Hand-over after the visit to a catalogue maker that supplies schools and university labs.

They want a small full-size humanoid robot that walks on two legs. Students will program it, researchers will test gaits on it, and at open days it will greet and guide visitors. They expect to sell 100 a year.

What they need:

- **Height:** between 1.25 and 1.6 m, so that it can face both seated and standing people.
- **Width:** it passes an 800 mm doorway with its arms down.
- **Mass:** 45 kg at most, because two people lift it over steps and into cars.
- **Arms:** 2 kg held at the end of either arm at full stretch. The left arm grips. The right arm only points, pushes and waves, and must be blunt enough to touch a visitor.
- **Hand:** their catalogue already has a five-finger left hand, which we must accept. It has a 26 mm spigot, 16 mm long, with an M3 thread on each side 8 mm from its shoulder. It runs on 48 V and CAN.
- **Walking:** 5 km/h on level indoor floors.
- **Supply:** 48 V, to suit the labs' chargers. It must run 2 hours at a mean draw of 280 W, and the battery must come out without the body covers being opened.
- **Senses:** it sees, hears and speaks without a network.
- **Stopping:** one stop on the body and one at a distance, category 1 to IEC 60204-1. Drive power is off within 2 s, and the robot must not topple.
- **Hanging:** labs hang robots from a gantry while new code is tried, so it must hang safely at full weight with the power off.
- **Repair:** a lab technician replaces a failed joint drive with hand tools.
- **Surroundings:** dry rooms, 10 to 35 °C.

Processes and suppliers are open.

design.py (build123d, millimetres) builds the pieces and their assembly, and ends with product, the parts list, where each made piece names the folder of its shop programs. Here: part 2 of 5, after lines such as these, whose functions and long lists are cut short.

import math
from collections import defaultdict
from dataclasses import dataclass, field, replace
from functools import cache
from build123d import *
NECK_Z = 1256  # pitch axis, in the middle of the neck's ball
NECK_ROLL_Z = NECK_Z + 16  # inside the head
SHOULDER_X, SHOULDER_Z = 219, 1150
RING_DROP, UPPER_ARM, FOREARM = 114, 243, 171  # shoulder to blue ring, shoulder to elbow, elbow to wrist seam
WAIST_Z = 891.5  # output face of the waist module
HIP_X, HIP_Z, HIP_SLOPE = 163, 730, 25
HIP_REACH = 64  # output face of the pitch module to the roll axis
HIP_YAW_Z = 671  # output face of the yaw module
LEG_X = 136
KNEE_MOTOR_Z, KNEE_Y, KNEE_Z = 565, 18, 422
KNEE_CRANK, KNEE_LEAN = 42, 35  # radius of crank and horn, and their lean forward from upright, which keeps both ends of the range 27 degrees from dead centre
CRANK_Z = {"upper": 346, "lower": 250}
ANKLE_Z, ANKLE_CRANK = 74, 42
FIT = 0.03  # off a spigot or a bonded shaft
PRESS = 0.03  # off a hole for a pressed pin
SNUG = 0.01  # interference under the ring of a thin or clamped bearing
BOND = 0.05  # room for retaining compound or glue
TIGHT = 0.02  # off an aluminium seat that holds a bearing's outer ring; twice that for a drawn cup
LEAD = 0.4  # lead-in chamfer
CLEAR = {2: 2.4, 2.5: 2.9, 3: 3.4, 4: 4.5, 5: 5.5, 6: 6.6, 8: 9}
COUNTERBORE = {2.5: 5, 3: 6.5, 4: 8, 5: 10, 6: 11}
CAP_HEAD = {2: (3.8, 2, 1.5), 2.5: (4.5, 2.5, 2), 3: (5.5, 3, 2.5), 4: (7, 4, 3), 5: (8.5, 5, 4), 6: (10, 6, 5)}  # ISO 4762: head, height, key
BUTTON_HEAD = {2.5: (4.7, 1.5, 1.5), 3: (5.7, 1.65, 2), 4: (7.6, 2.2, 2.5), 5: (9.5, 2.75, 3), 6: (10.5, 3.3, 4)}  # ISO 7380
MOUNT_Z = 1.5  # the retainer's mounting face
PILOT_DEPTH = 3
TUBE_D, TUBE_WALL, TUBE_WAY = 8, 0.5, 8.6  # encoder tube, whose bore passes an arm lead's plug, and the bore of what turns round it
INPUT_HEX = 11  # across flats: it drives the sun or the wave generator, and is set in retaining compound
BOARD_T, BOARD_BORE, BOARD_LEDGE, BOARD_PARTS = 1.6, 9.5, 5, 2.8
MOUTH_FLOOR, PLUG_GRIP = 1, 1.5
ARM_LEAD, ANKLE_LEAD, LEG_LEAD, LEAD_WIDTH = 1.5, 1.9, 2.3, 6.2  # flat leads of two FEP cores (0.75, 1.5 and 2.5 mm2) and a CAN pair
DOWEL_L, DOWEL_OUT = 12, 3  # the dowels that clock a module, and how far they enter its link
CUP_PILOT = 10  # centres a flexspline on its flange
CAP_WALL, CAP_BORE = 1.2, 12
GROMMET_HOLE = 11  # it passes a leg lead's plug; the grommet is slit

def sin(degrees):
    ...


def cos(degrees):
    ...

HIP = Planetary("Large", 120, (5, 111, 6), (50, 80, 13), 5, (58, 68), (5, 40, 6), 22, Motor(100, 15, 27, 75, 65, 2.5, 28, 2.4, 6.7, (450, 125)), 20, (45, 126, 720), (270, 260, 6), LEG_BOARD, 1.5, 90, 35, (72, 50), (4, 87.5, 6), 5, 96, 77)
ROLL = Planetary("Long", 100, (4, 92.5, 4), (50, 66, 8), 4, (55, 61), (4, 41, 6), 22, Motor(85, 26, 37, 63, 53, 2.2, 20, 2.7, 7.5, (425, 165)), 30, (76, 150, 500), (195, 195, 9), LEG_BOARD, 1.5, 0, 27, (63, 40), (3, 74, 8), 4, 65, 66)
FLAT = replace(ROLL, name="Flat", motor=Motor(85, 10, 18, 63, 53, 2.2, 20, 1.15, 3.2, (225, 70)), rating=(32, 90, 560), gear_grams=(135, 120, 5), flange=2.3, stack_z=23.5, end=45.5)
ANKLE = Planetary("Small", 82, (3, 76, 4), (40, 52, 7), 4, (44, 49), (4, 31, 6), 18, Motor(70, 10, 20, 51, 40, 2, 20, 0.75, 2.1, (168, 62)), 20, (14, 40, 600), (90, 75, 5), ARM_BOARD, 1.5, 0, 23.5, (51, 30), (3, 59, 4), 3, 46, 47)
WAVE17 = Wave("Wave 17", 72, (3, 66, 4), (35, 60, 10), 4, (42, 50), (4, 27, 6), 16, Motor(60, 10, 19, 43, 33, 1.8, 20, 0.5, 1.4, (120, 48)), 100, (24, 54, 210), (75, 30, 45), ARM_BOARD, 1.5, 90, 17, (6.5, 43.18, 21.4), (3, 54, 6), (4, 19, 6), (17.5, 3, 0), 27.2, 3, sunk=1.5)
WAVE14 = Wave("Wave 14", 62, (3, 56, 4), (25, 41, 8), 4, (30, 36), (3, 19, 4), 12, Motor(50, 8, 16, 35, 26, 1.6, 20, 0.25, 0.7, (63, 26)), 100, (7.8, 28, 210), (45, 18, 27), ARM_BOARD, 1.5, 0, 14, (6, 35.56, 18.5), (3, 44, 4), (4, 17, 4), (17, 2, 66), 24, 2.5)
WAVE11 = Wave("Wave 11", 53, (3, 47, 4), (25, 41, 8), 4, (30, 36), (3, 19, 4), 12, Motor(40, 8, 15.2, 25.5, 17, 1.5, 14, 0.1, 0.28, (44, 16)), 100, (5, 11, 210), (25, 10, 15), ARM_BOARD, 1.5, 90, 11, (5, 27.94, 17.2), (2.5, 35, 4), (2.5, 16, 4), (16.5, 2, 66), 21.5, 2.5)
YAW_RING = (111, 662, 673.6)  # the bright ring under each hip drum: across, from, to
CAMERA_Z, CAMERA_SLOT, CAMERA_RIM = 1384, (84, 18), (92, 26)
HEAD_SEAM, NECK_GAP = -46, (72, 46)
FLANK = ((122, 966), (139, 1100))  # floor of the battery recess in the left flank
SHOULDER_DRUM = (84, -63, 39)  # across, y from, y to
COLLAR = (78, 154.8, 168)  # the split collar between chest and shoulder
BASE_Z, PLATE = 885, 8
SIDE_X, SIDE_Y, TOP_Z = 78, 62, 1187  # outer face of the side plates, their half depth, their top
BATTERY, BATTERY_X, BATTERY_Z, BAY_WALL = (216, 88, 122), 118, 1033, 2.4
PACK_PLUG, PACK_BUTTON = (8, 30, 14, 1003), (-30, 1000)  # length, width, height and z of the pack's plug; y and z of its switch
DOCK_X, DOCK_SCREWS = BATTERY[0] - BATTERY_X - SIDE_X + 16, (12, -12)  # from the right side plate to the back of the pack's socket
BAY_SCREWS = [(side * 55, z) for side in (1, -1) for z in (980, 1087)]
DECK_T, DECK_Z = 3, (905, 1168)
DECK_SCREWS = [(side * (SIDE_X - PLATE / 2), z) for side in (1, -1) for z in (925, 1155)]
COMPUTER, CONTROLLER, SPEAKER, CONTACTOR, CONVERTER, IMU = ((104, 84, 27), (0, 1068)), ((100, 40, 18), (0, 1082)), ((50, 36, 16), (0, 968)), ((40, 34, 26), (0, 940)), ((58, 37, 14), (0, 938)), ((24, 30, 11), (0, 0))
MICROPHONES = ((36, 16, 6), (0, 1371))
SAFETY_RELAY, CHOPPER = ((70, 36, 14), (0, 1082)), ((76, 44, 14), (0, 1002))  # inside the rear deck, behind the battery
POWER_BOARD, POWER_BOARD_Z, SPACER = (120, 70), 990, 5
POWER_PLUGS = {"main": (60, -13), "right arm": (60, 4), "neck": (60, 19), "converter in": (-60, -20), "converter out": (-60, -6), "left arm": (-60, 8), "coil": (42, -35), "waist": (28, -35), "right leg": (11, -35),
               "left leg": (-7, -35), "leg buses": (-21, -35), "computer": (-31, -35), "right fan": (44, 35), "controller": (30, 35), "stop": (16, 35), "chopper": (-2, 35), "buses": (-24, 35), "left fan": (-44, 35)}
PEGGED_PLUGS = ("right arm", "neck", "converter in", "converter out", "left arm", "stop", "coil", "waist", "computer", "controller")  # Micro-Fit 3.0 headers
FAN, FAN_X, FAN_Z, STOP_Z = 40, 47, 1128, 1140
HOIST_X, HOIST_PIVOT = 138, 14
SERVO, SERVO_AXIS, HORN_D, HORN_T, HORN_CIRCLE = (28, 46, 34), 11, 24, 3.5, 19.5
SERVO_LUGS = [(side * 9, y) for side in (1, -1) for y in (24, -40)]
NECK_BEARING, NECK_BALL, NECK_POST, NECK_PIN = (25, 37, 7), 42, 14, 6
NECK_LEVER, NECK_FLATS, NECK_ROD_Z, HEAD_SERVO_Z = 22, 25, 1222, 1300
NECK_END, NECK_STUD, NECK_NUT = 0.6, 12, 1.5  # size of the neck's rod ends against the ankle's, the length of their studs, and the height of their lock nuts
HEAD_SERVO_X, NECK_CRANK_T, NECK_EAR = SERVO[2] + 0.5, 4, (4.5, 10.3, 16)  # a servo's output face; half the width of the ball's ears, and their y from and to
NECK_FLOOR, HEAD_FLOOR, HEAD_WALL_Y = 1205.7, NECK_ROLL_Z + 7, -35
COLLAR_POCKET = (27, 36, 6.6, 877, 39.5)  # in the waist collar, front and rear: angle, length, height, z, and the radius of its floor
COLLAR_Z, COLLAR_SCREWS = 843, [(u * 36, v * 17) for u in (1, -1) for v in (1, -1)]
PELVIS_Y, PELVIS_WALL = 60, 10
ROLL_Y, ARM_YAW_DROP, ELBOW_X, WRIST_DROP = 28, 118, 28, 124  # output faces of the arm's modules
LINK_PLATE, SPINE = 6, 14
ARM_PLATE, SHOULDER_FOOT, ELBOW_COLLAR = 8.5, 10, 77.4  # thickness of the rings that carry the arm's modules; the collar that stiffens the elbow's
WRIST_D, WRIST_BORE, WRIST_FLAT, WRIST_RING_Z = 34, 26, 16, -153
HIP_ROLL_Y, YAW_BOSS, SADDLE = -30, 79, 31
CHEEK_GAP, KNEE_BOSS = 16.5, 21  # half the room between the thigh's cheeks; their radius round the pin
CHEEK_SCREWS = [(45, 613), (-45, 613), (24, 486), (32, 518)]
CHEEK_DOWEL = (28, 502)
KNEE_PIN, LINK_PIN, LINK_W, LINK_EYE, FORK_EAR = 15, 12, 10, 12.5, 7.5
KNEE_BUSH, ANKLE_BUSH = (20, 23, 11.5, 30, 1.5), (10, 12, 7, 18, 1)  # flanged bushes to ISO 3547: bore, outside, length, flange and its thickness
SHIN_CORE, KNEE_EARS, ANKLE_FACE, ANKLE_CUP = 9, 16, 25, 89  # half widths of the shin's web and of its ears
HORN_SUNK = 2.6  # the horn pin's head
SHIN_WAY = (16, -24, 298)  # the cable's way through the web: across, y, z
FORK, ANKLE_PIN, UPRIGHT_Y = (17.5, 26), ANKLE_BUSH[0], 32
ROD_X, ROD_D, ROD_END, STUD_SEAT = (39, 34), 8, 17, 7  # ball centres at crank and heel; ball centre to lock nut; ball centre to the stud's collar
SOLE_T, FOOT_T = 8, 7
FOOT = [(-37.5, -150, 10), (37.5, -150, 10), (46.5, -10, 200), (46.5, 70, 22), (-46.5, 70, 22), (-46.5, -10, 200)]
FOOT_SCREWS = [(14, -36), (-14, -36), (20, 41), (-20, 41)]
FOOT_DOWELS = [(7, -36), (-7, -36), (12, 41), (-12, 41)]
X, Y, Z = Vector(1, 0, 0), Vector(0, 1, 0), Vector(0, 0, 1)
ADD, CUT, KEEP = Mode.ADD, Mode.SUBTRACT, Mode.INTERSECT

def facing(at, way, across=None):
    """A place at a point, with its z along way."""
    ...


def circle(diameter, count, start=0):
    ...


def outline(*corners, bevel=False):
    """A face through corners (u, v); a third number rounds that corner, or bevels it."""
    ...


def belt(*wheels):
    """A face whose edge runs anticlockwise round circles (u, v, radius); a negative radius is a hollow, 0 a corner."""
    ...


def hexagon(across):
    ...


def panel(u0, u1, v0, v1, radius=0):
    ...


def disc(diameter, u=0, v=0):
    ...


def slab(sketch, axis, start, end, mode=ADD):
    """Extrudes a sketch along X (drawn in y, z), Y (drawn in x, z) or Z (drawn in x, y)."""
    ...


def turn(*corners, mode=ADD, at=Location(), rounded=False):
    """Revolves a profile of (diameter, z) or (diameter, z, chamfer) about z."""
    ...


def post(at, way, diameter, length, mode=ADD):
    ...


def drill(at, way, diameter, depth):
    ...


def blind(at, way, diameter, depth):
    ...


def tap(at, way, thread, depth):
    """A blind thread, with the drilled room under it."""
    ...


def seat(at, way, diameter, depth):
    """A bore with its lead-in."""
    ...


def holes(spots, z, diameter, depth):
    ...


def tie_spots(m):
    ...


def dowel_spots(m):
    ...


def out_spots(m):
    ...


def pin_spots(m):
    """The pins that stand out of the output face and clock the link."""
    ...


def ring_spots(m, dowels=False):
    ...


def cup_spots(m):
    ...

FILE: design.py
def make_sun(m):
    with BuildPart() as part:
        turn((0, m.stage_z + 0.2), (12.2, m.stage_z + 0.2), (12.2, m.hub_z - 2.3), (0, m.hub_z - 2.3))
        slab(hexagon(INPUT_HEX), Z, m.hub_z - 2.3, m.floor - 0.5)
        drill((0, 0, m.stage_z), Z, TUBE_WAY, m.floor)
    return part.part


def make_circular_spline(m):
    width, pitch = m.spline[:2]
    with BuildPart() as part:
        turn((1.002 * pitch, m.web), (m.motor.d, m.web, LEAD), (m.motor.d, m.web + width, LEAD), (1.002 * pitch, m.web + width))
        holes(ring_spots(m), m.web, CLEAR[m.ring_screws[0]], width)
        holes(ring_spots(m, dowels=True), m.web, m.dowel + FIT, width)
    return part.part


def make_flexspline(m):
    d, low, top = 0.993 * m.spline[1], m.cup_z, m.web + m.spline[0]
    with BuildPart() as part:
        turn((CUP_PILOT, low), (m.boss, low), (m.boss, low + 0.3), (d - 0.5, low + 0.3, 1.5), (d - 0.5, m.web - 0.5), (d, m.web), (d, top), (d - 1.4, top), (d - 1.4, low + 0.8, 1.3), (m.boss, low + 0.8), (m.boss, low + 3), (CUP_PILOT, low + 3))
        holes(circle(*m.cup_dowels), low, m.pin + FIT, 3)
        holes(cup_spots(m), low, CLEAR[m.cup_screws[0]], 3)
    return part.part


def make_wave_generator(m):
    (width, pitch, _), hub = m.spline, 0.7
    d, top = 0.993 * pitch - 1.6, m.web + width
    with BuildPart() as part:
        turn((0, m.web), (d, m.web), (d, top - 0.3), (0.88 * pitch, top - 0.3), (0.88 * pitch, top - 2), (0.76 * pitch, top - 2), (0.76 * pitch, top - 0.3), (16, top - 0.3), (16, top + hub), (0, top + hub))
        slab(hexagon(INPUT_HEX + BOND), Z, m.web, top + hub, CUT)
    return part.part


def make_cable_bush(hole, length):
    """Lines a cable hole; its origin is under its rim."""
    with BuildPart() as part:
        turn((hole - 2, -length, 0.3), (hole - BOND, -length, 0.2), (hole - BOND, 0), (hole + 2, 0), (hole + 2, 0.5, 0.2), (hole - 2, 0.5, 0.3))
    return part.part


def make_lead_grip(thickness):
    """A slit bush in a cap's bore. It holds the lead off the tube's end, and keeps its twist from the plug."""
    wide = max(thickness, LEAD_WIDTH) / 2 + 0.05
    with BuildPart() as part:
        turn((0, -CAP_WALL), (CAP_BORE - BOND, -CAP_WALL, 0.2), (CAP_BORE - BOND, 0), (CAP_BORE + 2, 0), (CAP_BORE + 2, 0.5, 0.2), (0, 0.5))
        slab(panel(-wide, wide, -thickness / 2 - 0.05, thickness / 2 + 0.05, thickness / 2), Z, -CAP_WALL, 0.5, CUT)
        slab(panel(0, CAP_BORE, -0.1, 0.1), Z, -CAP_WALL, 0.5, CUT)
    return part.part


def socket_mouth(m):
    """One of the twin socket's two mouths, about its middle; one corner is rounder, as a key."""
    u, v = m.mouth[0] / 2, m.mouth[1] / 2
    return outline((-u, -v, 1), (u, -v, 1), (u, v, v + 0.4), (-u, v, 1))


def make_plug(m):
    """Ends a lead, or closes the CAN bus in the free mouth of a chain's last socket."""
    with BuildPart() as part:
        slab(socket_mouth(m), Z, MOUTH_FLOOR, m.mouth[2] + PLUG_GRIP)
    return part.part


def make_angled_plug(m):
    """Reaches down through a deep cap and takes the leads flat across it; it is drawn in the frame of the module's socket."""
    face, (width, depth, high) = m.end - m.board_z - BOARD_T, m.socket
    with BuildPart() as part:
        for side in (1, -1):
            slab(Pos(side * m.mouth_x, 0) * socket_mouth(m), Z, MOUTH_FLOOR, high)
        slab(panel(-width / 2, width / 2, -depth / 2, depth / 2, 2), Z, high, face + 0.2)
        slab(panel(-11, 11, -15, 3.5, 2), Z, face + 0.2, face + 5.6)
    return part.part


def make_socket(m):
    width, depth, high = m.socket
    with BuildPart() as part:
        slab(panel(-width / 2, width / 2, -depth / 2, depth / 2, 0.8), Z, 0, high)
        for side in (1, -1):
            slab(Pos(side * m.mouth_x, 0) * socket_mouth(m), Z, MOUTH_FLOOR, high, CUT)
    return part.part


def make_sunk_screw(length):
    with BuildPart() as part:
        turn((0, -length), (2, -length, 0.2), (2, -1.24), (4.48, 0), (0, 0))
        slab(hexagon(1.3), Z, -0.8, 0, CUT)
    return part.part


def make_screw(thread, length, button=False):
    head, high, key = (BUTTON_HEAD if button else CAP_HEAD)[thread]
    top = [(head, 0.2 * high), (0.8 * head, 0.65 * high), (1.3 * key, high)] if button else [(head, high, 0.1 * thread)]
    with BuildPart() as part:
        turn((0, -length), (thread, -length, 0.1 * thread), (thread, 0), (head, 0), *top, (0, high))
        slab(hexagon(key), Z, 0.45 * high, high, CUT)
    return part.part


def make_set_screw(thread, length):
    with BuildPart() as part:
        turn((0, -length), (thread, -length, 0.12 * thread), (thread, 0), (0, 0))
        slab(hexagon(thread / 2), Z, -0.58 * thread, 0, CUT)
    return part.part


def make_grommet():
    with BuildPart() as part:
        turn((7, -3.3, 0.4), (15, -3.3, 0.6), (15, -1.5), (GROMMET_HOLE, -1.5), (GROMMET_HOLE, 0), (15, 0), (15, 1.8, 0.6), (7, 1.8, 0.4))
    return part.part


def make_dowel(diameter, length):
    with BuildPart() as part:
        turn((0, 0), (diameter, 0, 0.3), (diameter, length, 0.3), (0, length))
    return part.part


# ---------------------------------------------------------------- Where links meet modules
def local(at, point):
    return (at * Pos(Vector(point))).position


def output_face(m, at, grip, depth, sink=20, well=False):
    """A link's side of a module's output at a place: spigot, cable bore, pin holes, and screw holes with their heads in counterbores or in one well."""
    way = -Plane(at).z_dir
    turn((0, 0), (m.pilot - FIT, 0), (m.pilot - FIT, PILOT_DEPTH - 0.5, LEAD), (0, PILOT_DEPTH - 0.5), at=at)
    drill(local(at, (0, 0, PILOT_DEPTH)), way, m.cable_bore, PILOT_DEPTH + depth)
    if well:
        drill(local(at, (0, 0, -grip)), way, m.out[1] + COUNTERBORE[m.out[0]] + 1, sink)
    for spot in out_spots(m):
        drill(local(at, spot), way, CLEAR[m.out[0]], grip)
        if sink and not well:
            drill(local(at, (*spot, -grip)), way, COUNTERBORE[m.out[0]], sink)
    for spot in pin_spots(m):
        blind(local(at, spot), way, m.pin + 0.05, 4.6)


def mount_face(m, at, front, depth, through=True):
    """A link's seat for a module's front or rear: pilot bore, threads for the tie bolts and holes for the dowels."""
    z, way = (MOUNT_Z, -Plane(at).z_dir) if front else (m.rear, Plane(at).z_dir)
    seat(local(at, (0, 0, z)), way, m.spigot if front else m.dome, depth)
    for spot in tie_spots(m):
        drill(local(at, (*spot, z)), way, m.ties[0], depth)
    if through:
        for spot in dowel_spots(m):
            drill(local(at, (*spot, z)), way, m.dowel + 0.05, depth)
    else:
        dowel_holes(m, at, front)


def dowel_holes(m, at, front):
    z, way = (MOUNT_Z, -Plane(at).z_dir) if front else (m.rear, Plane(at).z_dir)
    for spot in dowel_spots(m):
        blind(local(at, (*spot, z)), way, m.dowel + 0.05, DOWEL_OUT + 0.8)


# ---------------------------------------------------------------- Torso frame
SHOULDER_FACE = SIDE_X + WAVE17.rear
WAIST_AT = facing((0, 0, WAIST_Z), Z)
BASE_SCREWS = [(side * (SIDE_X - PLATE / 2), y) for side in (1, -1) for y in (-52, 52)]
TOP_SCREWS = [(side * (SIDE_X - PLATE / 2), y) for side in (1, -1) for y in (-36, 36)]


def ears(unit):
    """The two screws that hold a boxed unit on its plate."""
    (width, _, _), (u, v) = unit
    return [(u + side * (width / 2 + 4.5), v) for side in (1, -1)]


def corners(width, height, u=0, v=0):
    return [(u + a * width / 2, v + b * height / 2) for a in (1, -1) for b in (1, -1)]


def make_base_plate():
    with BuildPart() as part:
        slab(panel(-SIDE_X - 2, SIDE_X + 2, -SIDE_Y, SIDE_Y, 4), Z, BASE_Z, BASE_Z + PLATE)
        for side in (1, -1):
            slab(panel(side * 60 - 8, side * 60 + 8, -42, 42, 6), Z, BASE_Z, BASE_Z + PLATE, CUT)
            slab(panel(-40, 40, side * 51 - 6, side * 51 + 6, 5.5), Z, BASE_Z, BASE_Z + PLATE, CUT)
        mount_face(FLAT, WAIST_AT, True, PLATE)
        holes(BASE_SCREWS, BASE_Z, CLEAR[4], PLATE)
        holes(BASE_SCREWS, BASE_Z, COUNTERBORE[4], 4.2)
        holes([(at.X, at.Y) for at, _ in BAND_STUDS], BASE_Z, 3, PLATE)
    return part.part


def make_side_plate():
    """Its outer face is x = 0. It takes a shoulder module, a battery guide and a unit below it."""
    foot, (_, deep, high), shoulder = BASE_Z + PLATE, BATTERY, facing((WAVE17.rear, 0, SHOULDER_Z), -X, Z)
    bay = (deep / 2 + BAY_WALL + 0.5, high / 2 + BAY_WALL + 0.5)
    with BuildPart() as part:
        slab(outline((-SIDE_Y, foot), (SIDE_Y, foot), (SIDE_Y, TOP_Z - 18, 10), (46, TOP_Z), (-46, TOP_Z), (-SIDE_Y, TOP_Z - 18, 10)), X, -PLATE, 0)
        slab(panel(-bay[0], bay[0], BATTERY_Z - bay[1], BATTERY_Z + bay[1], 6.5), X, -PLATE, 0, CUT)
        slab(panel(-42, 42, foot + 10, foot + 26, 7), X, -PLATE, 0, CUT)
        for side in (1, -1):  # cable ways
            slab(panel(side * 43 - 9, side * 43 + 9, 1108, 1144, 8), X, -PLATE, 0, CUT)
        mount_face(WAVE17, shoulder, False, PLATE)
        for y, z in BAY_SCREWS:
            drill((0, y, z), -X, 4, PLATE)
        for y, z in ears(CONTACTOR) + ears(CONVERTER):
            drill((0, y, z), -X, 3, PLATE)
        for _, y in BASE_SCREWS[:2]:
            tap((-PLATE / 2, y, foot), Z, 4, 10)
        for _, y in TOP_SCREWS[:2]:
            tap((-PLATE / 2, y, TOP_Z), -Z, 4, 10)
        for side in (1, -1):
            for _, z in DECK_SCREWS[:2]:
                tap((-PLATE / 2, side * SIDE_Y, z), -Y * side, 4, 8.5)
    return part.part


def make_top_plate():
    """The shoulder beam: it carries the neck's bearing and the hoist points."""
    wing = [(82, -46, 8), (104, -13, 20), (HOIST_X + 8, -13, 6), (HOIST_X + 8, 13, 6), (104, 13, 20), (82, 46, 8)]
    with BuildPart() as part:
        slab(outline(*wing, *[(-x, -y, r) for x, y, r in wing]), Z, TOP_Z, TOP_Z + PLATE)
        seat((0, 0, TOP_Z + PLATE), -Z, NECK_BEARING[1] - TIGHT, NECK_BEARING[2])
        drill((0, 0, TOP_Z), Z, NECK_BEARING[1] - 3, PLATE)
        for side in (1, -1):
            slab(panel(side * 46 - 17, side * 46 + 17, -34, 34, 8), Z, TOP_Z, TOP_Z + PLATE, CUT)
            drill((side * HOIST_X, 0, TOP_Z), Z, 6, PLATE)
        holes(TOP_SCREWS, TOP_Z, CLEAR[4], PLATE)
        holes(TOP_SCREWS, TOP_Z + 3.8, COUNTERBORE[4], PLATE)
        holes(SERVO_LUGS, TOP_Z, 3, PLATE)
    return part.part


def power_board_screws():
    return corners(POWER_BOARD[0] - 10, POWER_BOARD[1] - 10, 0, POWER_BOARD_Z)


def fan_screws():
    return [spot for side in (1, -1) for spot in corners(FAN - 8, FAN - 8, side * FAN_X, FAN_Z)[::3]]


def deck_threads(rear):
    return ears(CONTROLLER) + ears(SAFETY_RELAY) + ears(CHOPPER) + power_board_screws() + fan_screws() + [(at.X, at.Z) for at, *_ in BACK_STUDS] if rear else ears(COMPUTER) + ears(SPEAKER)


def make_deck(rear):
    """A sheet that braces the side plates and carries the electronics; it is drawn flat, with y up."""
    with BuildPart() as part:
        slab(panel(-SIDE_X - 2, SIDE_X + 2, *DECK_Z, 6), Z, 0, DECK_T)
        holes(DECK_SCREWS, 0, CLEAR[4], DECK_T)
        holes(deck_threads(rear), 0, 3, DECK_T)
        slab(panel(-52, 52, 915, 943, 10), Z, 0, DECK_T, CUT)
        if rear:
            holes([(FAN_X, FAN_Z), (-FAN_X, FAN_Z)], 0, FAN - 4, DECK_T)
            holes([(0, STOP_Z)], 0, 22.3, DECK_T)
            slab(panel(-36, 36, 1032, 1056, 10), Z, 0, DECK_T, CUT)
        else:
            slab(panel(-56, 56, 1120, 1156, 10), Z, 0, DECK_T, CUT)
    return part.part


def make_battery_guide():
    """Lines a side plate's window, whose outer face is x = 0, with a lead-in at both ends."""
    _, deep, high = BATTERY
    box = lambda grow, radius: panel(-deep / 2 - grow, deep / 2 + grow, BATTERY_Z - high / 2 - grow, BATTERY_Z + high / 2 + grow, radius)
    with BuildPart() as part:
        slab(box(BAY_WALL + 0.2, 6.5), X, -2 * PLATE, 0)
        slab(panel(-SIDE_Y, SIDE_Y, BATTERY_Z - high / 2 - 6, BATTERY_Z + high / 2 + 6, 6), X, 0, 3)
        add(Solid.make_loft([Plane.YZ.offset(x) * box(grow, 4 + grow).outer_wire() for x, grow in ((-2 * PLATE, 1.4), (3 - 2 * PLATE, 0.4), (0, 0.4), (3, 1.4))], ruled=True), mode=CUT)
        for y, z in BAY_SCREWS:
            drill((0, y, z), X, CLEAR[4], 3)
    return part.part


def make_battery_dock():
    """The right guide, with a bridge that holds the pack's socket."""
    inner, z = BATTERY[1] / 2 + 1.5, PACK_PLUG[3]
    with BuildPart() as part:
        add(make_battery_guide())
        slab(panel(3, DOCK_X + 5, -inner - 4, inner + 4), Z, z - 14, z + 18)
        slab(outline((3, -inner), (DOCK_X, -inner, 12), (DOCK_X, inner, 12), (3, inner)), Z, z - 14, z + 18, CUT)
        for y in DOCK_SCREWS:
            drill((DOCK_X, y, z), X, CLEAR[3], 5)
    return part.part


def handle_at():
    (x0, z0), (x1, z1) = FLANK
    return facing((flank_x(1021), 0, 1021), (z1 - z0, 0, x0 - x1), (x1 - x0, 0, z1 - z0))


def make_battery_door():
    low, top = FLANK[0][1] + 3.5, FLANK[1][1] - 3.5
    with BuildPart() as part:
        slab(outline((BATTERY_X, low), (flank_x(low), low), (flank_x(top), top), (BATTERY_X, top)), Y, -60.5, 60.5)
        slab(panel(-60.5, 60.5, low, top, 5), X, 100, 160, KEEP)
        with BuildPart(mode=CUT):  # hollow behind
            slab(outline((BATTERY_X, low + 3), (flank_x(low + 3) - 3, low + 3), (flank_x(top - 3) - 3, top - 3), (BATTERY_X, top - 3)), Y, -48, 48)
            for y in (-30, 30):
                drill((BATTERY_X, y, BATTERY_Z), X, 13, 30)
        slab(outline((130, 1061), (flank_x(1061) + 12, 1061, 2), (flank_x(1075) + 11, 1075, 2), (130, 1075)), Y, -14, 14)  # thumb rest
        for y, z in BAY_SCREWS:
            drill((BATTERY_X, y, z), X, CLEAR[4], 30)
            drill((flank_x(z) - (1 if z > BATTERY_Z else 3), y, z), X, COUNTERBORE[4], 30)
        for y in (-30, 30):  # into the inserts of the pack's case
            drill((BATTERY_X, y, BATTERY_Z), X, CLEAR[4], 30)
            drill((BATTERY_X + 4, y, BATTERY_Z), X, COUNTERBORE[4], 30)
        drill((BATTERY_X, *PACK_BUTTON), X, 15, 30)
        for u in (-32, 32):  # the handle's screws, from behind
            turn((0, 1), (CLEAR[3], 1), (CLEAR[3], -3), (COUNTERBORE[3], -3), (COUNTERBORE[3], -25), (0, -25), mode=CUT, at=handle_at() * Pos(u, 0))
    return part.part


def plug_way(name):
    u, v = POWER_PLUGS[name]
    return (Vector(u, 0) if abs(u) == POWER_BOARD[0] / 2 else Vector(0, v)).normalized()


def make_power_board():
    """The bare power board: an outlet for each limb, and the computers' supplies."""
    with BuildPart() as part:
        slab(panel(-POWER_BOARD[0] / 2, POWER_BOARD[0] / 2, -POWER_BOARD[1] / 2, POWER_BOARD[1] / 2, 3), Z, 0, BOARD_T)
        holes(corners(POWER_BOARD[0] - 10, POWER_BOARD[1] - 10), 0, 3.2, BOARD_T)
        holes([Vector(POWER_PLUGS[name]) - plug_way(name) * 4.6 for name in PEGGED_PLUGS], 0, 3, BOARD_T)
    return part.part


# ---------------------------------------------------------------- Neck and head
NECK_ROD_X = NECK_FLATS + NECK_END * STUD_SEAT


def make_neck_base():
    """Turns with the yaw servo; its post carries the head, and its flats the two rods."""
    top, floor = TOP_Z + PLATE, NECK_FLOOR
    with BuildPart() as part:
        turn((0, TOP_Z + HORN_T), (NECK_BEARING[0] + SNUG, TOP_Z + HORN_T, LEAD), (NECK_BEARING[0] + SNUG, top), (29, top), (29, top + 1), (0, top + 1))
        slab(belt((0, 0, NECK_FLATS), (NECK_FLATS - 2, NECK_LEVER + 3, 2), (2 - NECK_FLATS, NECK_LEVER + 3, 2)), Z, top + 1, NECK_ROD_Z + 4.5)
        drill((0, 0, floor), Z, 36, 40)
        post((0, 0, floor), Z, NECK_POST, NECK_Z + 6 - floor)
        holes(circle(HORN_CIRCLE, 4, 45), TOP_Z, CLEAR[2.5], floor - TOP_Z)
        drill((-10, 0, NECK_Z), X, NECK_PIN - TIGHT, 20)
        for side in (1, -1):
            tap((side * NECK_FLATS, NECK_LEVER, NECK_ROD_Z), -X * side, 3, NECK_STUD + 0.8)
    return part.part


def make_neck_ball():
    """The half ball under the head, slotted for the post, with two ears for the roll pin; its origin is the pitch axis."""
    top, roll, slot, (wide, inner, outer) = 8, NECK_ROLL_Z - NECK_Z, NECK_POST / 2 + 0.1, NECK_EAR
    with BuildPart() as part:
        Sphere(NECK_BALL / 2)
        split(bisect_by=Plane.XY, keep=Keep.BOTTOM)
        post((0, 0, 0), Z, NECK_BALL, top)
        for side in (1, -1):
            slab(panel(-wide, wide, side * inner, side * NECK_BALL) & disc(2 * outer), Z, top, roll + wide)
        slab(panel(-slot, slot, -17, 17, slot), Z, -NECK_BALL, 0, CUT)
        slab(panel(-slot, slot, -9.6, 9.6, slot), Z, 0, top, CUT)
        drill((-25, 0, 0), X, NECK_PIN + 0.05, 50)
        drill((0, -25, roll), Y, 4.05, 50)
    return part.part


def head_wall_screws():
    """Display, camera and both servos, through the head frame's wall."""
    return corners(60, 19, 0, 1331.5), [(22.5, CAMERA_Z), (-22.5, CAMERA_Z)], [(side * (HEAD_SERVO_X - x), HEAD_SERVO_Z) for side in (1, -1) for x in (7, SERVO[2] - 7)]


def make_head_frame():
    with BuildPart() as part:
        slab(panel(-21, 21, HEAD_WALL_Y - 5, 11), Z, HEAD_FLOOR, HEAD_FLOOR + 5)
        slab(panel(-NECK_EAR[0], NECK_EAR[0], 0.1 - NECK_EAR[1], NECK_EAR[1] - 0.1), Z, NECK_ROLL_Z - NECK_EAR[0], HEAD_FLOOR)
        slab(panel(-36, 36, HEAD_FLOOR, 1391, 6), Y, HEAD_WALL_Y - 5, HEAD_WALL_Y)
        slab(panel(-14, 14, 1322, 1360, 7), Y, HEAD_WALL_Y - 5, HEAD_WALL_Y, CUT)
        drill((0, -NECK_EAR[1], NECK_ROLL_Z), Y, 4 - TIGHT, 2 * NECK_EAR[1])
        display, camera, servo = head_wall_screws()
        for x, z in display + camera + servo:
            drill((x, HEAD_WALL_Y, z), -Y, CLEAR[3], 5)
        for x, z in servo:
            drill((x, HEAD_WALL_Y - 5, z), Y, COUNTERBORE[3], 2)
        for x, z in [(at.X, at.Z) for at, _ in HEAD_STUDS] + ears(MICROPHONES):
            drill((x, HEAD_WALL_Y, z), -Y, 3, 5)
    return part.part


def make_neck_crank():
    """On the horn of a head servo, along z; its boss reaches back to the rod."""
    boss = HEAD_SERVO_X + HORN_T - NECK_ROD_X - NECK_END * STUD_SEAT
    with BuildPart() as part:
        slab(belt((0, 0, 13.5), (NECK_LEVER, 0, 4.5)), Z, 0, NECK_CRANK_T)
        post((NECK_LEVER, 0, 0), -Z, 7, boss)
        holes(circle(HORN_CIRCLE, 2, 90), 0, CLEAR[2.5], 6)
        holes(circle(HORN_CIRCLE, 2, 90), 2, COUNTERBORE[2.5], 6)
        drill((NECK_LEVER, 0, -boss), Z, 3.1, boss + NECK_CRANK_T)
    return part.part


def make_neck_rod():
    length = HEAD_SERVO_Z - NECK_ROD_Z - 2 * (NECK_END * ROD_END + NECK_NUT)
    with BuildPart() as part:
        slab(disc(5), Z, 0, length)
        tap((0, 0, 0), Z, 3, 8)
        tap((0, 0, length), -Z, 3, 8)
    return part.part


# ---------------------------------------------------------------- Waist, pelvis and hips
def hip_frame(side):
    """The hip pitch module's place."""
    inward = Vector(-side * cos(HIP_SLOPE), 0, sin(HIP_SLOPE))
    return facing(Vector(side * HIP_X, 0, HIP_Z) + inward * HIP_REACH, inward, -Y * side)


def pelvis_corner(across, inward=0):
    """A point of the left hip's seat, in x and z."""
    reach = HIP_REACH + HIP.rear + inward
    return HIP_X - reach * cos(HIP_SLOPE) + across * sin(HIP_SLOPE), HIP_Z + reach * sin(HIP_SLOPE) + across * cos(HIP_SLOPE)


def pelvis_foot():
    return pelvis_corner(-61)[1]


def make_waist_collar():
    low = COLLAR_Z - WAIST_Z
    with BuildPart() as part:
        turn((0, 0), (62, 0, LEAD), (62, -10.5), (90, -10.5, 0.6), (90, -26), (86, -27.5), (86, -31), (95, -34), (95, low, 0.6), (68, low, LEAD), (68, -15), (52, -15), (52, -7), (0, -7))
        output_face(FLAT, Location(), 7, 7, 0)
        for spot in COLLAR_SCREWS:
            tap((*spot, low), Z, 5, 11)
        for k in range(4):  # scallops in the foot
            slab(Rot(0, 0, 90 * k) * panel(43.5, 60, -4.5, 4.5, 4.2), Z, low, -31, CUT)
        angle, length, height, z, floor = COLLAR_POCKET
        for way in (Vector(sin(angle), -cos(angle)), Vector(-sin(angle), cos(angle))):
            extrude(stadium((length, height), 0).moved(facing(way * floor + Z * (z - WAIST_Z), way, Z.cross(way))), amount=10, dir=way, mode=CUT)
    return part.part


def make_pelvis_frame():
    """A hollow wedge with a sloping seat for each hip module."""
    (x0, z0), (x1, z1) = pelvis_corner(-61), pelvis_corner(61)
    inner = lambda z: pelvis_corner(0, PELVIS_WALL)[0] + (z - pelvis_corner(0, PELVIS_WALL)[1]) * sin(HIP_SLOPE) / cos(HIP_SLOPE)
    low, top = z0 + PLATE, COLLAR_Z - 7
    with BuildPart() as part:
        slab(outline((-x0, z0), (x0, z0), (x1, z1), (x1, COLLAR_Z), (-x1, COLLAR_Z), (-x1, z1)), Y, -PELVIS_Y, PELVIS_Y)
        slab(outline((-inner(low), low, 8.5), (inner(low), low, 8.5), (inner(top), top, 12), (-inner(top), top, 12)), Y, -PELVIS_Y, PELVIS_Y, CUT)
        for side in (1, -1):
            at = hip_frame(side)
            seat(local(at, (0, 0, HIP.rear)), Plane(at).z_dir, HIP.dome, HIP.end - HIP.rear + 0.5)
            dowel_holes(HIP, at, False)
            mouths = sorted((local(at, (*spot, HIP.rear)) for spot in tie_spots(HIP)), key=lambda mouth: mouth.Z)
            for mouth in mouths[:-2]:
                drill(mouth, Plane(at).z_dir, HIP.ties[0], PELVIS_WALL + 0.5)
            for mouth in mouths[-2:]:  # blind, in the corner under the top
                tap(mouth, Plane(at).z_dir, HIP.ties[0], PELVIS_WALL + 2)
        drill((0, 0, top), Z, 58, 7)
        holes(COLLAR_SCREWS, top, CLEAR[5], 7)
        for x, y in ears(IMU):
            drill((y, x, z0), Z, 3, PLATE)
        for at, way, *_ in pelvis_studs(Y) + pelvis_studs(-Y):
            tap(at, -way, 3, 7)
    return part.part


HIP_OUT = facing((-HIP_REACH, 0, 0), -X, Z)  # the pitch and roll modules, as the hip link sees them
HIP_ROLL_AT = facing((0, HIP_ROLL_Y, 0), Y, -Z)
HIP_BACK = HIP_ROLL_Y + ROLL.rear + 10


def make_hip_link(up):
    """A saddle on the pitch module's output, with a ring behind for the roll module; its origin is the roll centre, and its full side lies toward z = up."""
    r, back, base = ROLL.d / 2, HIP_BACK - 10, 4.5 - HIP_REACH
    with BuildPart() as part:
        slab(outline((back, -up * SADDLE), (back, up * r), (-36, up * r, 36), (-36, -up * SADDLE, SADDLE)), X, base, -34)
        drill((0, -50, 0), Y, 2 * r + 2, 50 + back)
        slab(belt(*[(0, 0, r), (base, up * r, 0), (base, -up * SADDLE, 0), (-45, -up * (SADDLE + 9), -9)][::up]), Y, back, HIP_BACK)
        slab(outline(*[(base + u, up * (r + v), *edge) for u, v, *edge in ((0, -1), (14, -1), (14, 0), (4.5, 0, 8.5), (4.5, 19, 2), (0, 19, 2))]), Y, back, HIP_BACK)  # the pitch axis's zeroing lug
        post((-HIP_REACH, 0, 0), X, HIP.seal[0], base + HIP_REACH)  # stands the saddle clear of the tie bolts' heads
        output_face(HIP, HIP_OUT, 6, 15, 15)
        mount_face(ROLL, HIP_ROLL_AT, False, 10)
        drill((-54, HIP_BACK, 0), -Y, 8, HIP_BACK)  # cable way
        blind((-49, HIP_BACK, up * 39), -Y, 12, 50)  # lightening hole
        for side in (1, -1):
            drill((0, HIP_BACK, side * 42), -Y, 3, 10)
    return part.part


HIP_YAW_AT = facing((0, 0, HIP_YAW_Z - HIP_Z), -Z)
HIP_ROLL_OUT = facing((0, HIP_ROLL_Y, 0), Y)


def make_yaw_bracket():
    """A cheek on the roll module's output and a cradle on the yaw module's; its origin is the roll centre."""
    face, foot, cheek, back = HIP_YAW_Z - HIP_Z, YAW_RING[2] + 0.7 - HIP_Z, HIP_ROLL_Y - 3.5, HIP_ROLL_Y + ROLL.rear - 0.8
    with BuildPart() as part:
        slab(panel(-45, 45, foot, -40), Y, cheek, back)
        drill((0, cheek, 0), Y, ROLL.d + 3, 80)
        slab(belt((0, 0, 36), (-45, -20, 0), (-45, foot, 0), (45, foot, 0), (45, -20, 0)), Y, HIP_ROLL_Y - 12, cheek)
        post((0, cheek, 0), Y, ROLL.seal[0], 3.5)
        slab(disc(YAW_BOSS) & panel(-50, 50, -50, back), Z, face, foot)
        output_face(ROLL, HIP_ROLL_OUT, 7.5, 12, 5)
        output_face(FLAT, HIP_YAW_AT, 4.2, 9, 12)
        for side in (1, -1):  # windows
            drill((side * 35.5, -50, -46.5), Y, 9, 90)
        for x, z in circle(21, 4):
            tap((x, HIP_ROLL_Y - 12, z), Y, 2.5, 6)
    return part.part


# ---------------------------------------------------------------- Thigh and knee; the left thigh is drawn in place
KNEE_FACE = LEG_X + CHEEK_GAP + PLATE - MOUNT_Z
THIGH_TOP = HIP_YAW_Z - FLAT.rear
HORN = (KNEE_Y - KNEE_CRANK * sin(KNEE_LEAN), KNEE_Z + KNEE_CRANK * cos(KNEE_LEAN))
CRANK_T = KNEE_FACE - LEG_X - LINK_W / 2 - 0.5
CRANK_FORK = CRANK_T + LINK_W + 1 + FORK_EAR  # from the module's face over both ears
KNEE_SLEEVE = 2 * KNEE_EARS + 0.1
KNEE_LINK = math.hypot(KNEE_Y, KNEE_MOTOR_Z - KNEE_Z)

@cache
def make_thigh_frame():
    """The outer cheek, with the yaw module's seat on top and posts for the inner cheek."""
    inner, cheek, outer, under = LEG_X - CHEEK_GAP, LEG_X + CHEEK_GAP, LEG_X + CHEEK_GAP + PLATE, THIGH_TOP - PLATE
    yaw = facing((HIP_X, 0, HIP_YAW_Z), -Z)
    with BuildPart() as part:
        slab(outline((KNEE_Y + KNEE_BOSS, KNEE_Z - KNEE_BOSS, KNEE_BOSS), (KNEE_Y + KNEE_BOSS - 9, 462, 40), (61, 535, 30), (61, 600, 20), (51, under + 1), (-51, under + 1), (-61, 600, 20), (-61, 535, 30), (-30, 490, 20), (-30, 450, 20),
                     (-2, KNEE_Z - KNEE_BOSS, 12)), X, cheek, outer)
        slab(outline((51, under + 1), (-51, under + 1), (-51, 607, 6), (-39, 607, 6), (-39, under, 5.5), (39, under, 5.5), (39, 607, 6), (51, 607, 6)), X, inner, outer)
        slab(belt((24, 486, 9), (32, 518, 9)), X, inner, cheek)
        slab(disc(FLAT.d, HIP_X, 0) & panel(inner, 250, -60, 60), Z, under, THIGH_TOP)
        slab(panel(outer, 250, -26, 26), Z, under, THIGH_TOP, CUT)  # room for the knee module
        post((cheek, KNEE_Y, KNEE_Z), -X, KNEE_BUSH[3], CHEEK_GAP - KNEE_SLEEVE / 2)
        seat((HIP_X, 0, THIGH_TOP), -Z, FLAT.dome, 3.5)
        slab(panel(inner + 2, cheek - 1, -13, 13, 5.5), Z, under, THIGH_TOP, CUT)  # the yaw module's socket and cable
        for spot in tie_spots(FLAT):
            drill(local(yaw, (*spot, FLAT.rear)), -Z, FLAT.ties[0], PLATE + 2)
        mount_face(HIP, facing((KNEE_FACE, 0, KNEE_MOTOR_Z), X, Y), True, PLATE, through=False)
        dowel_holes(FLAT, facing(yaw.position, -Z, Y), False)
        seat((outer, KNEE_Y, KNEE_Z), -X, KNEE_PIN, 10)
        blind((inner, *CHEEK_DOWEL), X, 4 - SNUG, 6.6)
        slab(belt((-6, 482, 9), (6, 452, 7)), X, cheek, outer, CUT)
        for y, z in CHEEK_SCREWS:
            tap((inner, y, z), X, 5, 12)
        for at, way in THIGH_STUDS:
            tap(at, -way, 3, 6)
    return part.part


@cache
def make_thigh_cheek():
    inner, cheek = LEG_X - CHEEK_GAP, LEG_X - CHEEK_GAP - LINK_PLATE
    with BuildPart() as part:
        slab(outline((KNEE_Y + KNEE_BOSS, KNEE_Z - KNEE_BOSS, KNEE_BOSS), (KNEE_Y + KNEE_BOSS - 9, 462, 40), (51, 560, 60), (51, 619, 6), (-51, 619, 6), (-51, 590, 30), (-2, KNEE_Z - KNEE_BOSS, 14)), X, cheek, inner)
        slab(belt((0, 580, 26), (5, 505, 12)), X, cheek, inner, CUT)
        post((inner, KNEE_Y, KNEE_Z), X, KNEE_BUSH[3], CHEEK_GAP - KNEE_SLEEVE / 2)
        seat((cheek, KNEE_Y, KNEE_Z), X, KNEE_PIN, 10)
        drill((cheek, *CHEEK_DOWEL), X, 4.05, LINK_PLATE)
        for y, z in CHEEK_SCREWS:
            drill((cheek, y, z), X, CLEAR[5], LINK_PLATE)
    return part.part


def make_knee_crank():
    """A fork on the knee module's output, in its frame, pointing along x; the link's pin is held on both sides."""
    slot = (FORK_EAR - CRANK_FORK, -CRANK_T)
    with BuildPart() as part:
        slab(disc(HIP.seal[0]), Z, -PLATE, 0)
        slab(belt((0, 0, HIP.seal[0] / 2), (KNEE_CRANK, 0, LINK_EYE)), Z, -CRANK_FORK, -PLATE)
        slab(panel(0, 80, *slot, 5.4), Y, -40, 40, CUT)
        for side in (1, -1):  # the bridge between the ears stays clear of the link on either side
            slab(panel(-40, 80, *slot), Y, side * 11.5, side * 40, CUT)
        output_face(HIP, Location(), CRANK_T - 6, CRANK_FORK, CRANK_FORK)
        seat((KNEE_CRANK, 0, -CRANK_FORK), Z, LINK_PIN - PRESS, CRANK_FORK - PLATE)
        drill((KNEE_CRANK, -20, -(CRANK_T + PLATE) / 2), Y, 4, 40)  # for the pin's set screw, from either side
    return part.part


def make_knee_link():
    with BuildPart() as part:
        slab(belt((0, 0, LINK_EYE), (22, -18.5, -12), (KNEE_LINK - 22, -18.5, -12), (KNEE_LINK, 0, LINK_EYE), (KNEE_LINK - 22, 18.5, -12), (22, 18.5, -12)), Z, -LINK_W / 2, LINK_W / 2)
        for x in (0, KNEE_LINK):
            seat((x, 0, LINK_W / 2), -Z, LINK_PIN + 4 - 2 * TIGHT, LINK_W)
    return part.part


def headed_pin(diameter, length, thread=0, stock=0):
    """A headed steel pin from z = 0 to -length; a thread in its end takes a retaining screw."""
    with BuildPart() as part:
        turn((0, 2.5), (diameter + 4, 2.5, LEAD), (diameter + 4, 0), (diameter + 2 * stock, 0), (diameter + 2 * stock, -length, 0.6 + stock), (0, -length))
        if thread:
            tap((0, 0, -length), Z, thread, 2.2 * thread)
    return part.part


def make_crank_pin(stock=0):
    """The needles run on it, so it is turned with stock for grinding; its shank stays soft for the set screw to bite."""
    return headed_pin(LINK_PIN, CRANK_FORK - PLATE - 0.5, stock=stock)


def make_knee_spacer(stock=0):
    """The hardened sleeve that the knee's bushes run on; the pin's screw clamps it between the thigh's cheeks."""
    reach, d = KNEE_SLEEVE / 2, KNEE_BUSH[0] + 2 * stock
    with BuildPart() as part:
        turn((KNEE_PIN + 0.05, -reach, LEAD), (d, -reach, LEAD + stock), (d, reach, LEAD + stock), (KNEE_PIN + 0.05, reach, LEAD))
    return part.part


def make_knee_pin():
    return headed_pin(KNEE_PIN - 0.02, 2 * CHEEK_GAP + PLATE + LINK_PLATE - 0.2, 6)


# ---------------------------------------------------------------- Shin, ankle and foot; x = 0 is the middle of the leg
ANKLE_SPAN = 2 * (FORK[0] + ANKLE_BUSH[2] - ANKLE_BUSH[4])  # over both pitch bushes


def make_ankle_pin():
    return headed_pin(ANKLE_PIN, ANKLE_SPAN + 0.3, 5)


def ankle_frame(level):
    side = -1 if level == "upper" else 1
    return facing((side * ANKLE_FACE, 0, CRANK_Z[level]), -X * side, Y)


def make_shin_frame():
    """Two cups for the ankle modules, back to back, between the knee's ears and the ankle's fork."""
    r, upper, lower, (gap, wide) = ANKLE_CUP / 2, CRANK_Z["upper"], CRANK_Z["lower"], FORK
    waist = [(42, 291, -12), (42, 305, -12)]
    with BuildPart() as part:
        slab(belt((0, lower, r), *waist, (0, upper, r), (47, 396, -17), (KNEE_Y, KNEE_Z, 19), (*HORN, 12), (-22, 408, -14), (-45, 363, 5), (-45, 265, 5), (-41, 226, 5), (-41, 188, -24), (-14, 150, 0), (-14, 121, 0), (14, 121, 0), (14, 150, 0),
                  (41, 188, -24)), X, -KNEE_EARS, KNEE_EARS)
        for side in (1, -1):
            slab(panel(-60, 60, 100, 399), X, side * SHIN_CORE, side * KNEE_EARS, CUT)
        with BuildPart():
            slab(outline((-14, 121), (-12, 100, 30), (-15.5, ANKLE_Z + 8, 20), (-15.5, ANKLE_Z - 15.5, 15.5), (15.5, ANKLE_Z - 15.5, 15.5), (15.5, ANKLE_Z + 8, 20), (12, 100, 30), (14, 121)), X, -wide, wide)
            slab(outline((22, 121), (-22, 121), (-22, 102, 12), (-wide, 92, 12), (-wide, 50), (-gap, 50), (-gap, 99, 8), (gap, 99, 8), (gap, 50), (wide, 50), (wide, 92, 12), (22, 102, 12)), Y, -20, 20, KEEP)
        for level, z in CRANK_Z.items():
            at = ankle_frame(level)
            way = Plane(at).z_dir
            post((way.X * SHIN_CORE, 0, z), way, ANKLE_CUP - 1, ANKLE_FACE - SHIN_CORE)
            drill(at.position, way, ANKLE.d + 1, ANKLE.rear)
            mount_face(ANKLE, at, False, 2 * ANKLE_FACE - ANKLE.rear)
        slab(panel(-LINK_W / 2 - 0.5, LINK_W / 2 + 0.5, KNEE_Z - 8, 490, 5.5), Y, -40, 60, CUT)  # the knee link's slot
        for side in (1, -1):
            drill((side * KNEE_EARS, KNEE_Y, KNEE_Z), -X * side, KNEE_BUSH[3] + 1, KNEE_BUSH[4])
            seat((side * (KNEE_EARS - KNEE_BUSH[4]), KNEE_Y, KNEE_Z), -X * side, KNEE_BUSH[1] - TIGHT, KNEE_EARS)
            drill((side * wide, 0, ANKLE_Z), -X * side, 16, wide - ANKLE_SPAN / 2)
        drill((-SHIN_CORE, *SHIN_WAY[1:]), X, SHIN_WAY[0], 2 * SHIN_CORE)
        drill((KNEE_EARS, *HORN), -X, LINK_PIN + 5, HORN_SUNK)
        seat((KNEE_EARS - HORN_SUNK, *HORN), -X, LINK_PIN - PRESS, 2 * KNEE_EARS)
        slab(belt((0, 152, 7), (0, 188, 10)), X, -SHIN_CORE, SHIN_CORE, CUT)
        drill((-wide, 0, ANKLE_Z), X, ANKLE_BUSH[1] - PRESS, 2 * wide)
        for at, way in SHIN_STUDS + CALF_STUDS:
            tap(at, -way, 3, 6)
    return part.part


def make_ankle_crank():
    """On an ankle module's output, in its frame, pointing along x; it is cranked so that the rod's end sits inside its arm."""
    hub, arm, web = ANKLE_FACE - 41, ANKLE_FACE - ROD_X[0] - STUD_SEAT, belt((0, 0, 21), (23, -6, 4), (23, 6, 4))
    with BuildPart() as part:
        slab(disc(42), Z, hub + 4.5, 0)
        slab(web, Z, hub, hub + 4.5)
        slab(web & panel(18.5, 30, -21, 21), Z, arm, hub)
        slab(outline((18.5, -9), (ANKLE_CRANK + 9, -9, 9), (ANKLE_CRANK + 9, 9, 9), (18.5, 9)), Z, arm - 5, arm)
        output_face(ANKLE, Rot(0, 0, 30), 11, -hub, 5)
        drill((ANKLE_CRANK, 0, arm), -Z, 6.1, 5)
    return part.part


def rod_ends(level):
    side = -1 if level == "upper" else 1
    return Vector(side * ROD_X[0], ANKLE_CRANK, CRANK_Z[level]), Vector(side * ROD_X[1], ANKLE_CRANK, ANKLE_Z)


def rod_length(level):
    top, foot = rod_ends(level)
    return (top - foot).length - 2 * (ROD_END + 2.7)


def make_ankle_rod(level):
    length = rod_length(level)
    with BuildPart() as part:
        slab(disc(ROD_D), Z, 0, length)
        tap((0, 0, 0), Z, 5, 14)
        tap((0, 0, length), -Z, 5, 14)
    return part.part


def make_ankle_cross():
    """Its journals, along z, are the roll axis; the pitch pin is pressed through its flats."""
    shoulder, flat = UPRIGHT_Y - ANKLE_BUSH[4] - 0.05, FORK[0] - ANKLE_BUSH[4] - 0.05
    side = [(36, 8, 1), (15, 8), (15, shoulder), (ANKLE_PIN, shoulder), (ANKLE_PIN, UPRIGHT_Y + 6.6, 0.6), (0, UPRIGHT_Y + 6.6)]
    with BuildPart() as part:
        turn(*side, *[(d, -z, *edge) for d, z, *edge in side[::-1]])
        slab(panel(-flat, flat, -30, 30), Z, -50, 50, KEEP)
        seat((flat, 0, 0), -X, ANKLE_PIN - PRESS, 40)
    return part.part


def make_foot_plate():
    with BuildPart() as part:
        slab(outline(*FOOT), Z, SOLE_T, SOLE_T + FOOT_T)
        for y0, y1, half_width in ((-124, -70, 28), (-64, -46, 22), (-26, 30, 38)):  # lightening pockets
            slab(panel(-half_width, half_width, y0, y1, 8), Z, SOLE_T + 2.5, SOLE_T + FOOT_T, CUT)
        for spots, thread, sunk in ((FOOT_SCREWS, 5, 3), (toe_screws(), 3, 4)):
            holes(spots, SOLE_T, CLEAR[thread], FOOT_T)
            holes(spots, SOLE_T, COUNTERBORE[thread], sunk)
        holes(FOOT_DOWELS, SOLE_T, 3.05, FOOT_T)
    return part.part


def make_sole():
    with BuildPart() as part:
        slab(outline(*FOOT), Z, 0, SOLE_T)
        holes([(side * 46.5, y) for side in (1, -1) for y in (12, 22, 32, 42)] + [(side * 16, FOOT[0][1]) for side in (1, -1)], 0, 5, SOLE_T)  # tread
    return part.part


def make_toe_upright():
    floor = SOLE_T + FOOT_T
    with BuildPart() as part:
        slab(belt((0, ANKLE_Z, 16.5), (-22, floor, 0), (22, floor, 0)), Y, -UPRIGHT_Y - PLATE, -UPRIGHT_Y)
        seat((0, -UPRIGHT_Y, ANKLE_Z), -Y, ANKLE_BUSH[1] - PRESS, PLATE)
        for x, y in FOOT_DOWELS[:2]:
            blind((x, y, floor), Z, 3 - SNUG, 5.1)
        for x, y in FOOT_SCREWS[:2]:
            tap((x, y, floor), Z, 5, 11.5)
    return part.part


def make_heel_bracket():
    """The rear roll bearing's post, between two ears for the rods."""
    floor, ear = SOLE_T + FOOT_T, ROD_X[1] + STUD_SEAT
    side = [(30, floor), (ear + 5.5, 46, 10), (ear + 5.5, ANKLE_Z + 8, 2), (ear, ANKLE_Z + 8, 1), (ear, 50, 6), (16, 32, 6), (16, ANKLE_Z + 16, 16)]
    with BuildPart() as part:
        slab(outline(*side, *[(-x, *rest) for x, *rest in side[::-1]]), Y, UPRIGHT_Y, ANKLE_CRANK + 8)
        seat((0, UPRIGHT_Y, ANKLE_Z), Y, ANKLE_BUSH[1] - PRESS, 20)
        for x, y in FOOT_DOWELS[2:]:
            blind((x, y, floor), Z, 3 - SNUG, 5.1)
        slab(panel(-9, 9, floor + 8, ANKLE_Z - 17, 6), Y, UPRIGHT_Y, ANKLE_CRANK + 8, CUT)
        for way in (X, -X):
            drill((way.X * ear, ANKLE_CRANK, ANKLE_Z), way, 6.1, 6)
        for x, y in FOOT_SCREWS[2:]:
            tap((x, y, floor), Z, 5, 11.5)
    return part.part


# ---------------------------------------------------------------- Arm links; both arms share them
PITCH_OUT = facing((0, 0, 0), -X, Z)  # the pitch and roll modules, as the shoulder bracket sees them
ROLL_OUT = facing((SHOULDER_X - SHOULDER_FACE, ROLL_Y, 0), -Y)
BRACKET_BACK = SHOULDER_DRUM[2] + 1 + PLATE


def make_shoulder_bracket():
    """From the pitch module's output face, at x = 0, round to the back of the shoulder drum."""
    centre, web, front = ROLL_OUT.position.X, COLLAR[2] + 0.5 - SHOULDER_FACE, BRACKET_BACK - PLATE
    with BuildPart() as part:
        post((0, 0, 0), X, 58, web)
        slab(belt((0, 0, 31), (front, -37, 0), (BRACKET_BACK, -37, 0), (BRACKET_BACK, 37, 0), (front, 37, 0)), X, web, web + 5.5)
        slab(belt((centre, 0, 33), (web + 5.5, 37, 0), (web + 5.5, -37, 0)), Y, front, BRACKET_BACK)
        post((centre, ROLL_Y, 0), Y, 46, front - ROLL_Y)
        output_face(WAVE17, PITCH_OUT, 7, 7, web, well=True)
        output_face(WAVE17, ROLL_OUT, 7, 7, BRACKET_BACK, well=True)
        drill((web + 3, BRACKET_BACK, 0), -Y, 7, BRACKET_BACK)  # cable way
        for side in (1, -1):
            tap((12, 0, side * 29), -Z * side, 3, 6)
            drill((centre, BRACKET_BACK, side * 27), -Y, 3, PLATE)
    return part.part


SHOULDER_ROLL_AT = facing((0, ROLL_Y, 0), -Y, -X)
ARM_YAW_AT = facing((0, 0, -ARM_YAW_DROP), Z, -X)


def make_shoulder_frame():
    """Holds the roll module by its front and the yaw module by its rear; its origin is the roll centre."""
    front, foot = ROLL_Y - MOUNT_Z, WAVE14.rear - ARM_YAW_DROP
    back, top = front + ARM_PLATE, foot + SHOULDER_FOOT
    with BuildPart() as part:
        slab(belt((0, 0, WAVE17.d / 2), (-20, -42, -7), (-13, foot, 0), (13, foot, 0), (20, -42, -7)), Y, front, back)
        slab(belt((0, 0, WAVE14.d / 2), (13, back, 0), (-13, back, 0)), Z, foot, top)
        rib = [(17.7, top - 1), (17.7, top), (12, top, 5.5), (12, -WAVE17.d / 2 - 0.6)]  # stiffens the corner
        slab(outline(*rib, *[(-x, *rest) for x, *rest in rib[::-1]]), Y, WAVE14.dome / 2 + 0.8, front)
        mount_face(WAVE17, SHOULDER_ROLL_AT, True, ARM_PLATE)
        mount_face(WAVE14, ARM_YAW_AT, False, SHOULDER_FOOT)
        for at, way, _ in SHOULDER_STUDS:
            drill(at, -way, 3, ARM_PLATE)
    return part.part


ELBOW_AT = facing((ELBOW_X, 0, -UPPER_ARM), -X, Z)


def make_upper_arm_link():
    """From the yaw module's output down to the elbow module's front."""
    top, front, node = -ARM_YAW_DROP, ELBOW_X - MOUNT_Z, WAVE17.d / 2 + 0.5 - UPPER_ARM
    with BuildPart() as part:
        slab(outline((27, -SPINE), (27, SPINE), (-SPINE, SPINE, SPINE), (-SPINE, -SPINE, SPINE)), Z, top - 9, top - 2.5)
        post((0, 0, top), -Z, 2 * SPINE, 2.5)
        slab(panel(-SPINE, SPINE, node, top - 9), X, 18, 27)
        slab(belt((0, -UPPER_ARM, WAVE17.d / 2), (SPINE + 7, -200, -7), (SPINE, -194, 0), (-SPINE, -194, 0), (-SPINE - 7, -200, -7)), X, front, front + 5)
        post((18, 0, -UPPER_ARM), X, ELBOW_COLLAR, front + 6.7 - 18)
        post((front, 0, -UPPER_ARM), X, WAVE17.d, ARM_PLATE)
        drill((front, 0, -UPPER_ARM), -X, WAVE17.d + 1, front)
        output_face(WAVE14, ARM_YAW_AT, 9, 9, 0)
        mount_face(WAVE17, ELBOW_AT, True, ARM_PLATE)
        for at, way in UPPER_STUDS:
            drill(at, -way, 3, 9)
    return part.part


ELBOW_OUT = facing((ELBOW_X, 0, 0), -X, Z)
WRIST_AT = facing((0, 0, -WRIST_DROP), Z)


def make_forearm_link():
    """From the elbow module's output, round the drum, to the forearm module's rear; its origin is the elbow."""
    foot = WAVE11.rear - WRIST_DROP
    with BuildPart() as part:
        slab(belt((0, 0, 28), (-11, -36, 0), (11, -36, 0)), X, 37, 45)
        slab(outline((45, -30), (37, -30), (37, -42, 3.3), (23.5, -48.5), (23.5, foot), (27, foot), (41, -45), (45, -36)), Y, -11, 11)
        slab(belt((0, 0, WAVE11.d / 2), (27, -11, 0), (27, 11, 0)), Z, foot, foot + 7)
        post((ELBOW_X, 0, 0), X, 46, 37 - ELBOW_X)
        output_face(WAVE17, ELBOW_OUT, 7, 7, 10, well=True)
        mount_face(WAVE11, WRIST_AT, False, 7)
        for at, way in EAR_STUDS:
            tap(at, -way, 3, 6)
    return part.part


def make_wrist_adapter():
    """From the forearm module's output to the wrist seam: a socket for the hand's or the ball's spigot."""
    end, ledge = WRIST_DROP - FOREARM, WRIST_DROP + WRIST_RING_Z - 4.05  # the wrist ring lies on the ledge until the covers take it
    with BuildPart() as part:
        turn((0, 0), (30, 0, LEAD), (30, -3), (WRIST_D, -3, LEAD), (WRIST_D, ledge), (WRIST_D + 4, ledge, 0.2), (WRIST_D + 4, end + 12, 0.2), (WRIST_D, end + 12), (WRIST_D, end, LEAD),
             (WRIST_BORE, end, LEAD), (WRIST_BORE, -6), (0, -6))
        output_face(WAVE11, Location(), 6, 6, 0)
        drill((0, -20, end + 8), Y, CLEAR[3], 40)
        for side in (1, -1):  # flats for the screws' heads
            slab(panel(-10, 10, side * WRIST_FLAT, side * WRIST_D), Z, end, end + 12, CUT)
    return part.part


def make_wrist_ring():
    """Takes the forearm covers' lower screws; the wrist adapter centres it, and turns in it."""
    with BuildPart() as part:
        turn((WRIST_D + 0.5, -4, LEAD), (49, -4, 0.3), (49, 4, 0.3), (WRIST_D + 0.5, 4, LEAD))
        for at, way, _ in WRIST_STUDS:
            drill((at.X, at.Y, 0), -way, 3, 8)
    return part.part


# ---------------------------------------------------------------- Covers, sintered in nylon
HEAD_STUDS = [(Vector(side * 22, HEAD_WALL_Y, 1352), Y) for side in (1, -1)]
HEAD_LUGS = [(Vector(side * 71, HEAD_SEAM, z), Y) for side in (1, -1) for z in (1312, 1362)]
